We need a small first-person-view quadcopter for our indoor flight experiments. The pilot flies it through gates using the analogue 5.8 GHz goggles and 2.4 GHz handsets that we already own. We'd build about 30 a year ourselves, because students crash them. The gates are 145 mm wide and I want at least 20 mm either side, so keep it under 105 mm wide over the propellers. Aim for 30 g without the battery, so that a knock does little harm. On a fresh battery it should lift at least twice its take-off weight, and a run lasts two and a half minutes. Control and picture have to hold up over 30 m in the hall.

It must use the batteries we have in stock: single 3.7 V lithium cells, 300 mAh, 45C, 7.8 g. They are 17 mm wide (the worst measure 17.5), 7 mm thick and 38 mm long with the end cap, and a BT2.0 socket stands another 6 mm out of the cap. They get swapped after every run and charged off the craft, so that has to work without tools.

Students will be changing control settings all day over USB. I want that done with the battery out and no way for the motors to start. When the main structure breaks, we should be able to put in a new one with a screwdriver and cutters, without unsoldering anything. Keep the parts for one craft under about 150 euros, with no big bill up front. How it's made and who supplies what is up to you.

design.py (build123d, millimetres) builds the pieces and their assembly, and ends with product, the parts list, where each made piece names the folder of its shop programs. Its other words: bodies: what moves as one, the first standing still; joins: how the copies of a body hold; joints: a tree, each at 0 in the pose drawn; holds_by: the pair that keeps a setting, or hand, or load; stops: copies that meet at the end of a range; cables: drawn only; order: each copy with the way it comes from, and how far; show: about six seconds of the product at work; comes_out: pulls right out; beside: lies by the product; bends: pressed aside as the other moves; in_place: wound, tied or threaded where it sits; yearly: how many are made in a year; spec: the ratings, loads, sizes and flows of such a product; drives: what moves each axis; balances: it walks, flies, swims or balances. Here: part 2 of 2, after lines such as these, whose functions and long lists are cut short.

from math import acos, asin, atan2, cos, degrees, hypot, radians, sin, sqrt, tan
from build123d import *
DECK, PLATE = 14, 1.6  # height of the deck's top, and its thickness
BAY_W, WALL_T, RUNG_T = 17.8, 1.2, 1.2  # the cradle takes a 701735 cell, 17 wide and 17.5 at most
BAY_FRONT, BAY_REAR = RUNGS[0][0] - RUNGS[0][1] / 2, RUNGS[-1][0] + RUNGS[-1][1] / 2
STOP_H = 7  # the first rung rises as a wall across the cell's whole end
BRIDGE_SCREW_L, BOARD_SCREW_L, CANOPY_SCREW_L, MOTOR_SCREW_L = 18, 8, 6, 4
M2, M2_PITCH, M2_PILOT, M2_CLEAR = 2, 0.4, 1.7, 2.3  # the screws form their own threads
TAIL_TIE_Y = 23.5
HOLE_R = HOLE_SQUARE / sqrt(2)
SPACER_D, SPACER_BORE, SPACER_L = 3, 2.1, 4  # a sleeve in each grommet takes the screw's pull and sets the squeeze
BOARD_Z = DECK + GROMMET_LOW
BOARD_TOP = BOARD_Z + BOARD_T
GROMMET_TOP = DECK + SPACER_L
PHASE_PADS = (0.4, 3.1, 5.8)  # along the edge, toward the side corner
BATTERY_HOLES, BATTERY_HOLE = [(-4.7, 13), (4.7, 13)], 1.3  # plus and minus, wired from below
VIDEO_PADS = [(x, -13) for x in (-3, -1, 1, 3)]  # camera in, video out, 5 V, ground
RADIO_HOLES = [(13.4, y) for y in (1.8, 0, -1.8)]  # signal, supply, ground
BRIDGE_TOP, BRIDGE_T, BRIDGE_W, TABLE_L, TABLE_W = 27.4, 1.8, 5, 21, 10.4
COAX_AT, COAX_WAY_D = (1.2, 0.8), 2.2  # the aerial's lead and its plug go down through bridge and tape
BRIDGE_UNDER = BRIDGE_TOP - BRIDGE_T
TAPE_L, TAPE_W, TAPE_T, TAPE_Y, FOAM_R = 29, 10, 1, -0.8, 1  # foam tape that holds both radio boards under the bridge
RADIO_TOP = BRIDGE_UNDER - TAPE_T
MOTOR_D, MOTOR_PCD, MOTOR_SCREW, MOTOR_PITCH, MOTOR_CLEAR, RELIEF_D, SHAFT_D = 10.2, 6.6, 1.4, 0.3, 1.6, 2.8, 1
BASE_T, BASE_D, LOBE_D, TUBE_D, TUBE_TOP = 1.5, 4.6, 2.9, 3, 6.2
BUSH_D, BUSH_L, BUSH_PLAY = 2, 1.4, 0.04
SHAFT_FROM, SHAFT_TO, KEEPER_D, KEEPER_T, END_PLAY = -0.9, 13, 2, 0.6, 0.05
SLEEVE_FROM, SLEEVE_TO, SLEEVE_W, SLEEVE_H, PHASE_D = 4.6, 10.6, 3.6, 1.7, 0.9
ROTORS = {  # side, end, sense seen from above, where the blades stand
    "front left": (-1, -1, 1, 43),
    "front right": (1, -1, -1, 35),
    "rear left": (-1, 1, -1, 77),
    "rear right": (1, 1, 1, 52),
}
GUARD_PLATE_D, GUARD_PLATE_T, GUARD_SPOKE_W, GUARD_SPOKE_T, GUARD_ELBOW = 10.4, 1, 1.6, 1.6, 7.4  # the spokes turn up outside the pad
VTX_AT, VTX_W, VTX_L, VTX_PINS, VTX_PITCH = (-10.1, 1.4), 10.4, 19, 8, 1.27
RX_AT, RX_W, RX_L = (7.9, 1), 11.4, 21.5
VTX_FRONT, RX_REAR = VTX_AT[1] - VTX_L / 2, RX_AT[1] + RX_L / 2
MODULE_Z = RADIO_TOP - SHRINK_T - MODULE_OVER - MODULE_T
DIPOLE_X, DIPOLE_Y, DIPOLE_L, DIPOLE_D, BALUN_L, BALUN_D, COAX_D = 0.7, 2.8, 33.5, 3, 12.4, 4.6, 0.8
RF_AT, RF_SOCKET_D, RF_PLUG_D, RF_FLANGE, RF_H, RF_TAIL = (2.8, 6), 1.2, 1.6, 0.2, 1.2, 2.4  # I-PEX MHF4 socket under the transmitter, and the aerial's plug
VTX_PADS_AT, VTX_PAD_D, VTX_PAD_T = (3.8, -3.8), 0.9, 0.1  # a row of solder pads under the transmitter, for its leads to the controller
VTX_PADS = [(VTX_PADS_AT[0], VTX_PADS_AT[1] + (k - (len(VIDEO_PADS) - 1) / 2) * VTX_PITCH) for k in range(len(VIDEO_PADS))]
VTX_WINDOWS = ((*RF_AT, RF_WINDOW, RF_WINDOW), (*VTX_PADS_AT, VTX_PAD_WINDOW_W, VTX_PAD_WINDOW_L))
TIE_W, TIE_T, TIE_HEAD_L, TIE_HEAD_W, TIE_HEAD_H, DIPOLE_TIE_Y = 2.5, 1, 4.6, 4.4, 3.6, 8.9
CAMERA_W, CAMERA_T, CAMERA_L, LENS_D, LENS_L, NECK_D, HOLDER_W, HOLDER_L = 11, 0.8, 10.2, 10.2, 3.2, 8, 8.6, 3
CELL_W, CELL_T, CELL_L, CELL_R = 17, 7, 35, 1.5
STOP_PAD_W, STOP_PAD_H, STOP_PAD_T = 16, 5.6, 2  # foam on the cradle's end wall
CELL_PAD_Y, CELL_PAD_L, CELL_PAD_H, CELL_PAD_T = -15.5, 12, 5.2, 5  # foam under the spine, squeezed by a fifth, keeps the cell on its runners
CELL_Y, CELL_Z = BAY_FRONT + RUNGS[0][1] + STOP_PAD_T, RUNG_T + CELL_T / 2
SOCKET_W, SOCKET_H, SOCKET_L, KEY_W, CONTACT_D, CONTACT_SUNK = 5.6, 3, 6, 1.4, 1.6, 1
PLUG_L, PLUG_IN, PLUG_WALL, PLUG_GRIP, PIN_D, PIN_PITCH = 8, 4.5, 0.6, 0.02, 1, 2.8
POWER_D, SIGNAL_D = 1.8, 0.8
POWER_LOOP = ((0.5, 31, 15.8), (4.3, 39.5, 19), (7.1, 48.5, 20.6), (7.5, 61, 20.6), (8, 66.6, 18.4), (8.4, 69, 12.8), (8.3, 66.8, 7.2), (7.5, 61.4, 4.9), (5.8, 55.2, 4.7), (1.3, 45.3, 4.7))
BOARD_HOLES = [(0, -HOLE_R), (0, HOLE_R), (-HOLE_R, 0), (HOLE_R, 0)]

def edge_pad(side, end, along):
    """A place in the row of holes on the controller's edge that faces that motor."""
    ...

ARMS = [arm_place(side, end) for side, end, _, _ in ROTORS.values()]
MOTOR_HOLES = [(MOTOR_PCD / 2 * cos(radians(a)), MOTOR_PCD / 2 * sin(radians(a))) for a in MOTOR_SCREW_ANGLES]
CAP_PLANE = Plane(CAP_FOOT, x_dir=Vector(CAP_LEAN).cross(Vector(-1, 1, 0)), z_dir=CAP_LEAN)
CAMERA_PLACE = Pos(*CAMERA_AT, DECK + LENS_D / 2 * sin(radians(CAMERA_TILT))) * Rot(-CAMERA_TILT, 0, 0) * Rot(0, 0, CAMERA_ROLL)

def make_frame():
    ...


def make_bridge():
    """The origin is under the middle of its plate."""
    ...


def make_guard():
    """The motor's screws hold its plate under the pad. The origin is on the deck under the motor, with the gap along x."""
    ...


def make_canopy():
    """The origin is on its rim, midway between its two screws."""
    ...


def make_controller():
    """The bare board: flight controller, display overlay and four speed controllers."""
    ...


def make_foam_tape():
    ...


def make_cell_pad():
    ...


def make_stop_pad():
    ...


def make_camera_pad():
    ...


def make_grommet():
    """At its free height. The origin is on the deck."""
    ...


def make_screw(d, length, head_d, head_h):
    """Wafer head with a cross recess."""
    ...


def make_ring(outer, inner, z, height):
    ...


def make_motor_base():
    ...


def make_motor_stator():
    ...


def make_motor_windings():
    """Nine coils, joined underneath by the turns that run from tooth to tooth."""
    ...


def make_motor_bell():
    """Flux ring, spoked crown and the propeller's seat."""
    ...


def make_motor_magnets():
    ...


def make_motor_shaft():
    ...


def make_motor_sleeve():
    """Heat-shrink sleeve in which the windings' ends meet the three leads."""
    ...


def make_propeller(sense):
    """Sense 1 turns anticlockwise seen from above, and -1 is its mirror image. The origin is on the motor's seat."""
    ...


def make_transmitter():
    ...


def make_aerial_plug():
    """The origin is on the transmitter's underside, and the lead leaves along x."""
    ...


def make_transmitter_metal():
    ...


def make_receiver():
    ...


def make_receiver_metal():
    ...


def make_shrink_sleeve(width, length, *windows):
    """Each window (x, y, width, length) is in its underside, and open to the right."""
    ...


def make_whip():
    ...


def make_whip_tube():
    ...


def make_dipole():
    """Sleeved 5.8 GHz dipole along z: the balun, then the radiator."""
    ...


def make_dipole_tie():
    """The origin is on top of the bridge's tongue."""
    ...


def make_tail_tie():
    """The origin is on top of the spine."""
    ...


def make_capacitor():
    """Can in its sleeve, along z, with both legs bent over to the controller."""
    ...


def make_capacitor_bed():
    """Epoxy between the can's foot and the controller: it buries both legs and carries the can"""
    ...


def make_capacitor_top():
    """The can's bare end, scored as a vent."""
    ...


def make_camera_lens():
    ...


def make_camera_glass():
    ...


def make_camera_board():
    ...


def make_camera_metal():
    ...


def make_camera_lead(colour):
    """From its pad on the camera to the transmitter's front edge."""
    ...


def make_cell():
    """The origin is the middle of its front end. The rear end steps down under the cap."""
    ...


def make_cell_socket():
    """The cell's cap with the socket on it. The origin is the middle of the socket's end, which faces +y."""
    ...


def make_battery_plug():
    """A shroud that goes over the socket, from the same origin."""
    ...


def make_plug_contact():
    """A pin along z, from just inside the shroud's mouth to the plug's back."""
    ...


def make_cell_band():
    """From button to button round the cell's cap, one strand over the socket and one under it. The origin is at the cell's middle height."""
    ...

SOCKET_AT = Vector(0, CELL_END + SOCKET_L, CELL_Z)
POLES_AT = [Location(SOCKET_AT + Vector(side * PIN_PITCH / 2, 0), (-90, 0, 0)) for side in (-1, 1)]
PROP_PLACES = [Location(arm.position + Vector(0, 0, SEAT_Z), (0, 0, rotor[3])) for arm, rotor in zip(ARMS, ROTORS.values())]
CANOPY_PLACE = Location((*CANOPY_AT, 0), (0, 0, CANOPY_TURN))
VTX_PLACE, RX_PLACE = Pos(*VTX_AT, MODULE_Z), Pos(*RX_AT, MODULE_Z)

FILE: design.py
if __name__ == "__main__":
    base, stator, windings, sleeve = make_motor_base(), make_motor_stator(), make_motor_windings(), make_motor_sleeve()
    bell, magnets, shaft = make_motor_bell(), make_motor_magnets(), make_motor_shaft()
    bush = make_ring(BUSH_D, SHAFT_D + BUSH_PLAY, 0, BUSH_L)
    keeper = make_ring(KEEPER_D, SHAFT_D, -END_PLAY - KEEPER_T, KEEPER_T)
    anticlockwise, clockwise, guard = make_propeller(1), make_propeller(-1), make_guard()
    grommet, spacer = make_grommet(), make_ring(SPACER_D, SPACER_BORE, 0, SPACER_L)
    motor_screw, bridge_screw = make_screw(MOTOR_SCREW, MOTOR_SCREW_L, 2.5, 0.5), make_screw(M2, BRIDGE_SCREW_L, 3.8, 0.8)
    board_screw, canopy_screw = make_screw(M2, BOARD_SCREW_L, 4.5, 0.8), make_screw(M2, CANOPY_SCREW_L, 3.4, 0.8)
    to_tabs = SOCKET_AT.Y - CELL_Y - CELL_L
    cell_contact, plug_contact = make_ring(CONTACT_D, PIN_D, -to_tabs, to_tabs - CONTACT_SUNK), make_plug_contact()
    assembly = Compound(children=[
        Location((0, 0, 0)) * make_frame(),  # Frame-1
        Location((0, 0, BRIDGE_UNDER)) * make_bridge(),  # Bridge-1
        CANOPY_PLACE * make_canopy(),  # Canopy-1
        Location((0, 0, BOARD_Z)) * make_controller(),  # Controller-1
        Location((0, TAPE_Y, RADIO_TOP)) * make_foam_tape(),  # Foam tape-1
        Plane.YZ.offset(-CELL_PAD_T / 2).location * Pos(CELL_PAD_Y, DECK - PLATE) * make_cell_pad(),  # Cell pad-1
        Location((0, CELL_Y, STOP_H - STOP_PAD_H / 2), (90, 0, 0)) * make_stop_pad(),  # Stop pad-1
        CAMERA_PLACE * Location((0, HOLDER_W / 2, CAMERA_L - HOLDER_L / 2), (-90, 0, 0)) * make_camera_pad(),  # Camera pad-1
        *[arm * guard for arm in ARMS],  # Guard
        *[arm * base for arm in ARMS],  # Motor base
        *[arm * stator for arm in ARMS],  # Motor stator
        *[arm * windings for arm in ARMS],  # Motor windings
        *[arm * Pos(0, 0, z) * bush for arm in ARMS for z in (0, TUBE_TOP - BUSH_L)],  # Motor bush
        *[arm * sleeve for arm in ARMS],  # Motor lead sleeve
        *[arm * bell for arm in ARMS],  # Motor bell
        *[arm * magnets for arm in ARMS],  # Motor magnets
        *[arm * shaft for arm in ARMS],  # Motor shaft
        *[arm * keeper for arm in ARMS],  # Motor keeper
        *[arm * Location((x, y, -PLATE - GUARD_PLATE_T), (180, 0, 0)) * motor_screw for arm in ARMS for x, y in MOTOR_HOLES],  # Motor screw
        *[PROP_PLACES[k] * anticlockwise for k in (0, 3)],  # Propeller CCW
        *[PROP_PLACES[k] * clockwise for k in (1, 2)],  # Propeller CW
        *[Location((x, y, DECK)) * grommet for x, y in BOARD_HOLES],  # Grommet
        *[Location((x, y, DECK)) * spacer for x, y in BOARD_HOLES],  # Grommet sleeve
        *[Location((x, y, GROMMET_TOP)) * board_screw for x, y in BOARD_HOLES[:2]],  # Board screw
        *[Location((x, y, BRIDGE_TOP), (0, 0, 30)) * bridge_screw for x, y in BOARD_HOLES[2:]],  # Bridge screw
        *[CANOPY_PLACE * Location((x, 0, 0.8), (180, 0, 0)) * canopy_screw for x in (-4, 4)],  # Canopy screw
        VTX_PLACE * make_transmitter(),  # Transmitter-1
        VTX_PLACE * make_transmitter_metal(),  # Transmitter parts-1
        VTX_PLACE * make_shrink_sleeve(VTX_W, VTX_L, *VTX_WINDOWS),  # Transmitter sleeve-1
        RX_PLACE * make_receiver(),  # Receiver-1
        RX_PLACE * make_receiver_metal(),  # Receiver parts-1
        RX_PLACE * make_shrink_sleeve(RX_W, RX_L),  # Receiver sleeve-1
        Location((0, 0, 0)) * make_whip(),  # Receiver aerial-1
        Location((0, 0, 0)) * make_whip_tube(),  # Aerial tube-1
        Location((DIPOLE_X, DIPOLE_Y, BRIDGE_TOP + BALUN_D / 2), (-90, 0, 0)) * make_dipole(),  # Video aerial-1
        VTX_PLACE * Pos(*RF_AT) * make_aerial_plug(),  # Aerial plug-1
        Location((0, DIPOLE_TIE_Y, BRIDGE_TOP)) * make_dipole_tie(),  # Aerial tie-1
        Location((0, TAIL_TIE_Y, DECK)) * make_tail_tie(),  # Tail tie-1
        CAP_PLANE.location * make_capacitor(),  # Capacitor-1
        CAP_PLANE.location * make_capacitor_top(),  # Capacitor vent-1
        Location((0, 0, 0)) * make_capacitor_bed(),  # Capacitor bed-1
        CAMERA_PLACE * make_camera_lens(),  # Camera lens-1
        CAMERA_PLACE * make_camera_glass(),  # Camera glass-1
        CAMERA_PLACE * make_camera_board(),  # Camera board-1
        CAMERA_PLACE * make_camera_metal(),  # Camera parts-1
        Location((0, 0, 0)) * make_camera_lead("yellow"),  # Camera video lead-1
        Location((0, 0, 0)) * make_camera_lead("black"),  # Camera ground lead-1
        Location((0, 0, 0)) * make_camera_lead("red"),  # Camera supply lead-1
        Location((0, CELL_Y, CELL_Z)) * make_cell(),  # Cell-1
        Location(SOCKET_AT) * make_cell_socket(),  # Cell socket-1
        *[place * cell_contact for place in POLES_AT],  # Cell contact
        Location(SOCKET_AT) * make_battery_plug(),  # Battery plug-1
        *[place * plug_contact for place in POLES_AT],  # Plug contact
        Location((0, 0, CELL_Z)) * make_cell_band(),  # Cell band-1
    ])


def lead(d, colour, *points, ends_on="frame"):
    """A silicone-covered lead through points. The last two lie on the body that it ends on."""
    points = [Vector(p) for p in points]
    before, after = [points[0], *points[:-1]], [*points[1:], points[-1]]
    ways = [sum((step.normalized() for step in (p - a, b - p) if step.length), Vector()).normalized() for a, p, b in zip(before, points, after)]
    bodies = ["frame"] * (len(points) - 2) + [ends_on] * 2
    return {"d": d, "finish": f"{colour} silicone", "through": [[body, [round(v, 2) for v in p], [round(v, 2) for v in way]] for body, p, way in zip(bodies, points, ways)]}


def on(place, *point):
    return (place * Pos(*point)).position


def motor_leads(arm, side, end):
    """Three phases from the sleeve to the controller's edge."""
    leads = []
    for k, along in enumerate(PHASE_PADS):
        x, y = edge_pad(side, end, along)
        out = k - 1
        start = [on(arm, s, side * end * out * PHASE_D, SLEEVE_H / 2) for s in (SLEEVE_TO, SLEEVE_TO + 1)]
        if end < 0:
            way = [(side * (16.7 + out), -22.3 + 0.3 * out, 16.6), (side * (14.9 + out), -16, 18.6), (side * (13.3 + 1.1 * out), y - 3.6, 18.6)]
        else:
            way = [(side * (15.6 + 0.4 * out), 17.2 - 0.8 * out, 16), (side * (11.8 + 0.8 * out), 14.6 - 0.5 * out, 17.8), (side * (11.3 + 1.1 * out), y + 3.6, 18.6)]
        leads.append(lead(PHASE_D, "black", *start, *way, (x, y, BOARD_TOP + PHASE_D / 2)))
    return leads


def power_lead(side, colour):
    """From under the controller, through the tail's tie, and round in a loop to the plug. The way back is."""
    z, pin, mouth = DECK + POWER_D / 2, side * POWER_D / 2, SOCKET_AT.Y + PLUG_L - PLUG_IN
    loop = [(x + pin, y, height) for x, y, height in POWER_LOOP]
    return lead(POWER_D, colour, (*BATTERY_HOLES[side > 0], BOARD_Z - POWER_D / 2), (side * 3.8, HOLE_R + 0.6, z), (side * 1.6, TAIL_TIE_Y, z), *loop, (side * PIN_PITCH / 2, mouth + 4, SOCKET_AT.Z), (side * PIN_PITCH / 2, mouth, SOCKET_AT.Z), ends_on="cell")


PAD_Z = BOARD_TOP + SIGNAL_D / 2
VIDEO_STARTS = [on(VTX_PLACE, *pad, -VTX_PAD_T - SIGNAL_D / 2) for pad in VTX_PADS]
VIDEO_LEADS = [
    lead(SIGNAL_D, colour, start, start + Vector(1.8 + 0.9 * k, -1.5 - 0.1 * k, -0.7), (-3.2 + 1.7 * k, -9.6 + 0.4 * k, 19.6), (x, y, PAD_Z))
    for k, (colour, start, (x, y)) in enumerate(zip(("yellow", "dark grey", "red", "black"), VIDEO_STARTS, VIDEO_PADS))
]
RADIO_LEADS = [
    lead(SIGNAL_D, colour, (6 + 2 * k, RX_REAR, MODULE_Z + 0.4), (7.4 + 1.9 * k, 14.2 - 0.15 * k, 22.6 - 0.5 * k), (11 + 1.2 * k, 15.2 - 0.35 * k, 22 - 0.7 * k), (15.4 + 0.3 * k, 13.2 - 0.3 * k, 21.5 - 0.8 * k), (17.2, 9.8, 21.1 - 0.8 * k), (16.4, 6.4, 20.6 - 0.8 * k), (14.2, 3.8, 19.6 - 0.4 * k), (x, y, PAD_Z))
    for k, (colour, (x, y)) in enumerate(zip(("yellow", "red", "black"), RADIO_HOLES))
]
COAX_END = on(VTX_PLACE, RF_AT[0] + RF_TAIL, RF_AT[1], COAX_D / 2 - RF_H)
COAX = lead(COAX_D, "black", (DIPOLE_X, DIPOLE_Y + 1, 29.7), (0.9, 1.7, 28.5), (*COAX_AT, 26.1), (1.1, 1.6, 23.6), (0.5, 3.9, 22), (-1, 6.2, 21.7), COAX_END + Vector(1.6, 0), COAX_END)

MOTOR = "brushless outrunner motor 0703, 17000 KV, 1 cell, 3 A peak, shaft 1"
TRANSMITTER = "video transmitter module 5.8 GHz, 25 mW, 5 V 0.2 A"
RECEIVER = "radio receiver module 2.4 GHz, serial output, 5 V 30 mA"
AERIAL = "sleeved dipole aerial 5.8 GHz on coaxial lead, MHF4 plug"
CAMERA = "board camera 700 TVL, 120 degrees, 5 V 80 mA"
CAPACITOR = "electrolytic capacitor 100 uF 25 V, low ESR, 6.3 x 11"
CELL = "lithium polymer flight cell 701735, 3.7 V, 300 mAh, 45 C, BT2.0 socket"
PLUG = "battery plug BT2.0, two poles, 9 A, 15 A peak"
RED, CLEAR_RED = "#c8231c plastic", "clear #f01810 plastic"
MOTOR_FIXED = ("base", "stator", "windings", "lead sleeve")
MOTOR_TURNING = ("bell", "magnets", "shaft", "keeper")
PROPS = ("Propeller CCW-1", "Propeller CW-1", "Propeller CW-2", "Propeller CCW-2")
VTX_PARTS = ["Transmitter-1", "Transmitter parts-1", "Transmitter sleeve-1"]
RX_PARTS = ["Receiver-1", "Receiver parts-1", "Receiver sleeve-1", "Receiver aerial-1", "Aerial tube-1"]
CAMERA_PARTS = ["Camera lens-1", "Camera glass-1", "Camera board-1", "Camera parts-1"]
CELL_PARTS = ["Cell-1", "Cell socket-1", "Cell contact-1", "Cell contact-2"]
PLUG_PARTS = ["Battery plug-1", "Plug contact-1", "Plug contact-2"]
CAMERA_WIRES = ["Camera video lead-1", "Camera ground lead-1", "Camera supply lead-1"]
ABOVE, BELOW, BEHIND = [0, 0, 1], [0, 0, -1], [0, 1, 0]
CELL_VOLTS, FULL_VOLTS = 3.7, 4.2
TORQUE_PER_AMP, STEADY_AMPS, PEAK_AMPS, LOADED_RPM = 0.00056, 2, 3, 45000


def part(bought, material, finish, grams, **more):
    return {"bought": bought, "material": material, "finish": finish, "grams": grams, **more}


def screw(name, d, pitch, length, grams):
    return part(name, "steel", "blackened steel", grams, threads=[{"male": True, "d": d, "pitch": pitch, "from": [0, 0, 0], "to": [0, 0, -length]}])


def motor_parts(n):
    return [f"Motor {name}-{n}" for name in MOTOR_FIXED + MOTOR_TURNING] + [f"Motor bush-{2 * n - 1}", f"Motor bush-{2 * n}"]


def flight():
    """Spin up, hover, then pitch, roll and yaw: in each of the last three, two rotors run slower than the others."""
    angles, steps = dict.fromkeys(ROTORS, 0), []
    for turns, slower in ((1, ()), (4, ()), (4, ("front left", "front right")), (4, ("front left", "rear left")), (4, ("front left", "rear right"))):
        for name, (_, _, sense, _) in ROTORS.items():
            angles[name] += sense * turns * (270 if name in slower else 360)
        steps.append({"move": dict(angles), "seconds": 1.2, "steady": True})
    return steps


product = {
    "name": "Micro FPV quadcopter",
    "yearly": 30,
    "pieces": {
        "Frame": {"folder": "frame", "material": "PLA", "finish": RED},
        "Bridge": {"folder": "bridge", "material": "PLA", "finish": RED},
        "Canopy": {"folder": "canopy", "material": "PLA", "finish": RED},
        "Controller": {"folder": "controller", "material": "FR4", "finish": "#4a2068 plastic"},
        "Foam tape": {"folder": "foam_tape", "material": "foam", "finish": "black foam"},
        "Cell pad": {"folder": "cell_pad", "material": "foam", "finish": "black foam"},
        "Stop pad": {"folder": "stop_pad", "material": "foam", "finish": "black foam"},
        "Camera pad": {"folder": "camera_pad", "material": "foam", "finish": "black foam"},
        "Guard": {"folder": "guard", "material": "PLA", "finish": RED},
        "Motor base": part(MOTOR, "aluminium 7075", "black anodised", 0.19, threads=[{"male": False, "d": MOTOR_SCREW, "pitch": MOTOR_PITCH, "from": [x, y, 0], "to": [x, y, BASE_T]} for x, y in MOTOR_HOLES]),
        "Motor stator": part(MOTOR, "silicon steel", "steel", 0.38),
        "Motor windings": part(MOTOR, "enamelled copper", "copper", 0.2),
        "Motor bush": part(MOTOR, "sintered bronze", "bronze", 0.02),
        "Motor lead sleeve": part(MOTOR, "polyolefin", "black plastic", 0.05),
        "Motor bell": part(MOTOR, "aluminium and steel", "black anodised", 0.55),
        "Motor magnets": part(MOTOR, "neodymium", "nickel", 0.4),
        "Motor shaft": part(MOTOR, "hardened steel", "steel", 0.08),
        "Motor keeper": part(MOTOR, "brass", "brass", 0.01),
        "Propeller CCW": part("propeller 1220, 31 mm, four blades, bore 1, anticlockwise", "PC", CLEAR_RED, 0.27),
        "Propeller CW": part("propeller 1220, 31 mm, four blades, bore 1, clockwise", "PC", CLEAR_RED, 0.27),
        "Grommet": part("silicone damping grommet, bore 3, 4 mm hole, 1 mm board, 4.4 high", "silicone", "black rubber", 0.07),
        "Grommet sleeve": part("round spacer M2 x 4, bore 2.1, outside 3, aluminium", "aluminium", "aluminium", 0.04),
        "Motor screw": screw("wafer head screw M1.4 x 4, cross recess, with thread-locking patch", MOTOR_SCREW, MOTOR_PITCH, MOTOR_SCREW_L, 0.06),
        "Board screw": screw("thread-forming wafer head screw M2 x 8, head 4.5, cross recess", M2, -M2_PITCH, BOARD_SCREW_L, 0.24),
        "Bridge screw": screw("thread-forming wafer head screw M2 x 18, cross recess", M2, -M2_PITCH, BRIDGE_SCREW_L, 0.4),
        "Canopy screw": screw("thread-forming wafer head screw M2 x 6, cross recess", M2, -M2_PITCH, CANOPY_SCREW_L, 0.16),
        "Transmitter": part(TRANSMITTER, "circuit board", "#33362f plastic", 0.9),
        "Transmitter parts": part(TRANSMITTER, "ferrite, ceramic and tin", "tin", 0.1),
        "Transmitter sleeve": part(TRANSMITTER, "PET", "clear", 0.1),
        "Receiver": part(RECEIVER, "circuit board", "#3a3d36 plastic", 0.9),
        "Receiver parts": part(RECEIVER, "ceramic and tin", "tin", 0.06),
        "Receiver sleeve": part(RECEIVER, "PET", "clear", 0.1),
        "Receiver aerial": part(RECEIVER, "coaxial cable", "#d5d3dc plastic", 0.1),
        "Aerial tube": part(RECEIVER, "silicone", "#5575d6 plastic", 0.08),
        "Video aerial": part(AERIAL, "brass in polyolefin", "#232323 plastic", 0.6),
        "Aerial plug": part(AERIAL, "brass", "brass", 0.02),
        "Aerial tie": part("cable tie 2.5 x 100, nylon, 80 N", "pa66", "#ece5c8 plastic", 0.12, flexible=True),
        "Tail tie": part("cable tie 2.5 x 100, nylon, 80 N", "pa66", "#ece5c8 plastic", 0.12, flexible=True),
        "Capacitor": part(CAPACITOR, "aluminium in PET", "black plastic", 0.45),
        "Capacitor vent": part(CAPACITOR, "aluminium", "aluminium", 0.01),
        "Capacitor bed": part("black epoxy potting resin, one drop", "resin", "black plastic", 0.06),
        "Camera lens": part(CAMERA, "ABS", "black plastic", 0.6),
        "Camera glass": part(CAMERA, "glass", "clear", 0.1),
        "Camera board": part(CAMERA, "circuit board", "#3b3a30 plastic", 0.45),
        "Camera parts": part(CAMERA, "ceramic and tin", "nickel", 0.05),
        "Camera video lead": part(CAMERA, "copper wire, silicone", "#f0d010 plastic", 0.06, flexible=True),
        "Camera ground lead": part(CAMERA, "copper wire, silicone", "black plastic", 0.06, flexible=True),
        "Camera supply lead": part(CAMERA, "copper wire, silicone", "#e04434 plastic", 0.06, flexible=True),
        "Cell": part(CELL, "foil pouch, lithium polymer", "#2a2626 plastic", 7.4),
        "Cell socket": part(CELL, "pa66", "white plastic", 0.27),
        "Cell contact": part(CELL, "brass", "brass", 0.08),
        "Battery plug": part(PLUG, "pa66", "white plastic", 0.15),
        "Plug contact": part(PLUG, "brass", "brass", 0.05),
        "Cell band": part("silicone rubber band, 20 inside, cord 1.2", "silicone", "black rubber", 0.09),
    },
    "bodies": {"frame": ["Frame-1"], "cell": CELL_PARTS + PLUG_PARTS, **{f"{name} rotor": [f"Motor {p}-{n}" for p in MOTOR_TURNING] + [PROPS[n - 1]] for n, name in enumerate(ROTORS, 1)}},
    "joins": [
        *[[prop, f"Motor shaft-{n}", "press"] for n, prop in enumerate(PROPS, 1)],
        ["Foam tape-1", "Bridge-1", "glue"],  # the tape, the stop pad and the camera pad are self-adhesive
        ["Transmitter sleeve-1", "Foam tape-1", "glue"],
        ["Receiver sleeve-1", "Foam tape-1", "glue"],
        ["Cell pad-1", "Frame-1", "glue"],
        ["Stop pad-1", "Frame-1", "glue"],
        ["Camera pad-1", "Camera lens-1", "glue"],
        ["Cell band-1", "Frame-1", "tie"],
        ["Capacitor-1", "Controller-1", "solder"],
        ["Capacitor bed-1", "Controller-1", "glue"],
        ["Capacitor bed-1", "Capacitor-1", "glue"],
        ["Aerial plug-1", "Transmitter-1", "press"],
        ["Aerial tie-1", "Bridge-1", "tie"],
        ["Aerial tie-1", "Video aerial-1", "tie"],
        ["Tail tie-1", "Frame-1", "tie"],
        ["Cell socket-1", "Cell-1", "glue"],
        *[[f"Cell contact-{n}", "Cell-1", "solder"] for n in (1, 2)],
        *[[f"Cell contact-{n}", "Cell socket-1", "press"] for n in (1, 2)],
        *[[f"Plug contact-{n}", "Battery plug-1", "press"] for n in (1, 2)],
        ["Battery plug-1", "Cell socket-1", "press"],  # pushed on by hand, and pulled after each flight
        ["Camera glass-1", "Camera lens-1", "glue"],
        ["Camera lens-1", "Camera board-1", "glue"],
        ["Camera parts-1", "Camera board-1", "solder"],
        *[[wire, board, "solder"] for wire in CAMERA_WIRES for board in ("Camera board-1", "Transmitter-1")],
    ],
    "joints": [
        *[{"name": name, "type": "hinge", "on": "frame", "moves": f"{name} rotor", "at": list(arm.position), "axis": ABOVE} for name, arm in zip(ROTORS, ARMS)],
        {"name": "cell", "type": "slide", "on": "frame", "moves": "cell", "at": [0, CELL_Y, RUNG_T], "axis": BEHIND, "range": [0, BAY_REAR - CELL_Y + 3], "comes_out": True, "holds_by": ["Cell pad-1", "Cell-1"]},
    ],
    "bends": [["Cell pad-1", "Cell-1"], ["Cell band-1", "Cell socket-1"], ["Cell band-1", "Cell-1"]],
    "stops": [{"joint": "cell", "at": 0, "between": ["Cell-1", "Stop pad-1"]}],
    "drives": [{"joint": name, "by": [f"Motor stator-{n}", f"Motor magnets-{n}"], "rated": TORQUE_PER_AMP * STEADY_AMPS, "peak": TORQUE_PER_AMP * PEAK_AMPS, "speed": LOADED_RPM * 6} for n, name in enumerate(ROTORS, 1)],
    "balances": True,  # it flies
    "beside": ["Canopy-1", "Canopy screw-1", "Canopy screw-2"],
    # Rails:
    #   cell   3.7 V (4.2 full), 9 A at full throttle, 13 A peak: 300 mAh 45 C, by its plug and the 20 AWG pair to J1; 100 uF across it.
    #          It feeds the four bridges and the step-up converter.
    #          A flight cell has no fuse or cut-off, which would drop the craft: the overlay warns of low volts, and it is charged elsewhere.
    #   5 V    0.5 A of 0.6: step-up converter U4, for the four motor processors (whose pins thus drive the gates with 5 V however the cell sags),
    #          the overlay chip, transmitter, camera and the next rail
    #   4.7 V  0.1 A: from 5 V by diode D3, or from USB by diode D4, for the receiver and the next rail
    #   3.3 V  0.06 A of 0.5: regulator U5, for the processor and the gyro
    # Motors 1 to 4, 2 A and 22 g of thrust each at full throttle: processors U10 to U40 with six 12 A transistors each, by three 28 AWG leads from M1 to M4.
    #   A punch from hover on a full cell draws (4.2 - 1.8 V) / (0.53 winding + 0.06 bridge + 4 x 0.06 ohm of cell, plug and leads) = 2.9 A each.
    #   A blocked rotor draws 6.5 A for the instant until its processor loses step and cuts the bridge.
    #   They have no encoder or brake: the idle phase's voltage tells the rotor's place.
    # Gyro and accelerometer U2 and the cell's voltage divider are on the controller, and go straight to processor U1.
    # Camera: three leads to the transmitter. Four leads from the pads under the transmitter to J3: camera in, video out, 5 V, ground.
    # Receiver: three leads to J4: serial line, 4.7 V, ground. Video aerial: coaxial lead, plugged in under the transmitter.
    # Set-up is done with the cell out: USB runs the processor, gyro and receiver, while bridges, camera and transmitter stay dead.
    # USB lock: USB's 5 V, taken ahead of D4, turns on transistor Q1, which holds the reset line of U10 to U40 low. Their pins float,
    #   and resistors at the gates keep all four bridges off, even with a cell plugged in. 1 kohm from Q1's gate to ground drains D4's leakage in flight.
    # Stop: the pilot's arming switch or loss of signal stops all four bridges; pulling the plug isolates them.
    "cables": [
        *[phase for arm, (side, end, _, _) in zip(ARMS, ROTORS.values()) for phase in motor_leads(arm, side, end)],
        power_lead(-1, "red"),
        power_lead(1, "black"),
        *VIDEO_LEADS,
        *RADIO_LEADS,
        COAX,
    ],
    "order": [
        {"put": ["Frame-1"]},
        *[{"put": motor_parts(n), "from": ABOVE, "travel": 20} for n in range(1, 5)],
        {"put": [f"Guard-{n}" for n in range(1, 5)], "from": BELOW, "travel": 30},  # the arm passes through the ring's gap
        {"put": [f"Motor screw-{n}" for n in range(1, 13)], "from": BELOW, "travel": 20},
        {"put": ["Stop pad-1"], "from": BEHIND, "travel": 40},
        {"put": ["Cell pad-1"], "from": BELOW, "travel": 15},
        {"group": "controller", "steps": [  # the power and radio leads are soldered into their holes here, with both sides of the board free
            {"put": ["Controller-1"]},
            {"put": [f"Grommet-{n}" for n in range(1, 5)], "from": BELOW, "travel": 8},
            {"put": [f"Grommet sleeve-{n}" for n in range(1, 5)], "from": ABOVE, "travel": 8},
            {"put": ["Capacitor-1", "Capacitor vent-1"], "from": ABOVE, "travel": 8},
            {"put": ["Capacitor bed-1"], "in_place": "poured"},
        ]},
        {"put": ["@controller"], "from": ABOVE, "travel": 25},  # then the twelve motor leads are soldered, from above
        {"put": ["Board screw-1", "Board screw-2"], "from": ABOVE, "travel": 25},  # down on their sleeves, with 0.02 N m
        {"put": ["Tail tie-1"], "in_place": "tied"},
        {"group": "bridge", "steps": [
            {"put": ["Bridge-1"]},
            {"put": ["Video aerial-1"], "from": ABOVE, "travel": 15},  # its lead goes through the bridge, plug first
            {"put": ["Aerial tie-1"], "in_place": "tied"},
            {"put": ["Foam tape-1"], "from": BELOW, "travel": 15},
            {"put": VTX_PARTS, "from": BELOW, "travel": 15},  # with its four leads already soldered on, through the sleeve's window
            {"put": RX_PARTS, "from": BELOW, "travel": 25},
            {"put": ["Aerial plug-1"], "from": BELOW, "travel": 5},
        ]},
        {"put": ["@bridge"], "from": [0, -1, 2], "travel": 25},  # then the radio leads are soldered behind it, and the video leads ahead of it
        {"put": ["Bridge screw-1", "Bridge screw-2"], "from": ABOVE, "travel": 25},
        {"group": "camera", "steps": [
            {"put": CAMERA_PARTS + CAMERA_WIRES},
            {"put": ["Camera pad-1"], "from": list(on(CAMERA_PLACE, 0, 1, 0) - CAMERA_PLACE.position), "travel": 5},
        ]},
        {"put": ["@camera"], "from": [0, -1, 0], "travel": 30},
        {"put": list(PROPS), "from": ABOVE, "travel": 15},  # with a finger under the motor's pad, so that the arm isn't bent
        {"put": CELL_PARTS, "from": BEHIND, "travel": 55},
        {"put": ["Cell band-1"], "in_place": "tied"},
        {"put": PLUG_PARTS, "from": BEHIND, "travel": 15},
        {"put": ["Canopy screw-1", "Canopy screw-2"], "from": ABOVE, "travel": 10},
        # For flight the receiver's aerial is set upright, one hand holds the camera by its lens where it will sit, and the other
        # lowers the canopy along its grooves until the barbs snap; the two screws go in from below
        {"put": ["Canopy-1"], "from": ABOVE, "travel": 25},
    ],
    "show": flight(),
    "spec": {"grams": 30, "volts": CELL_VOLTS},
}
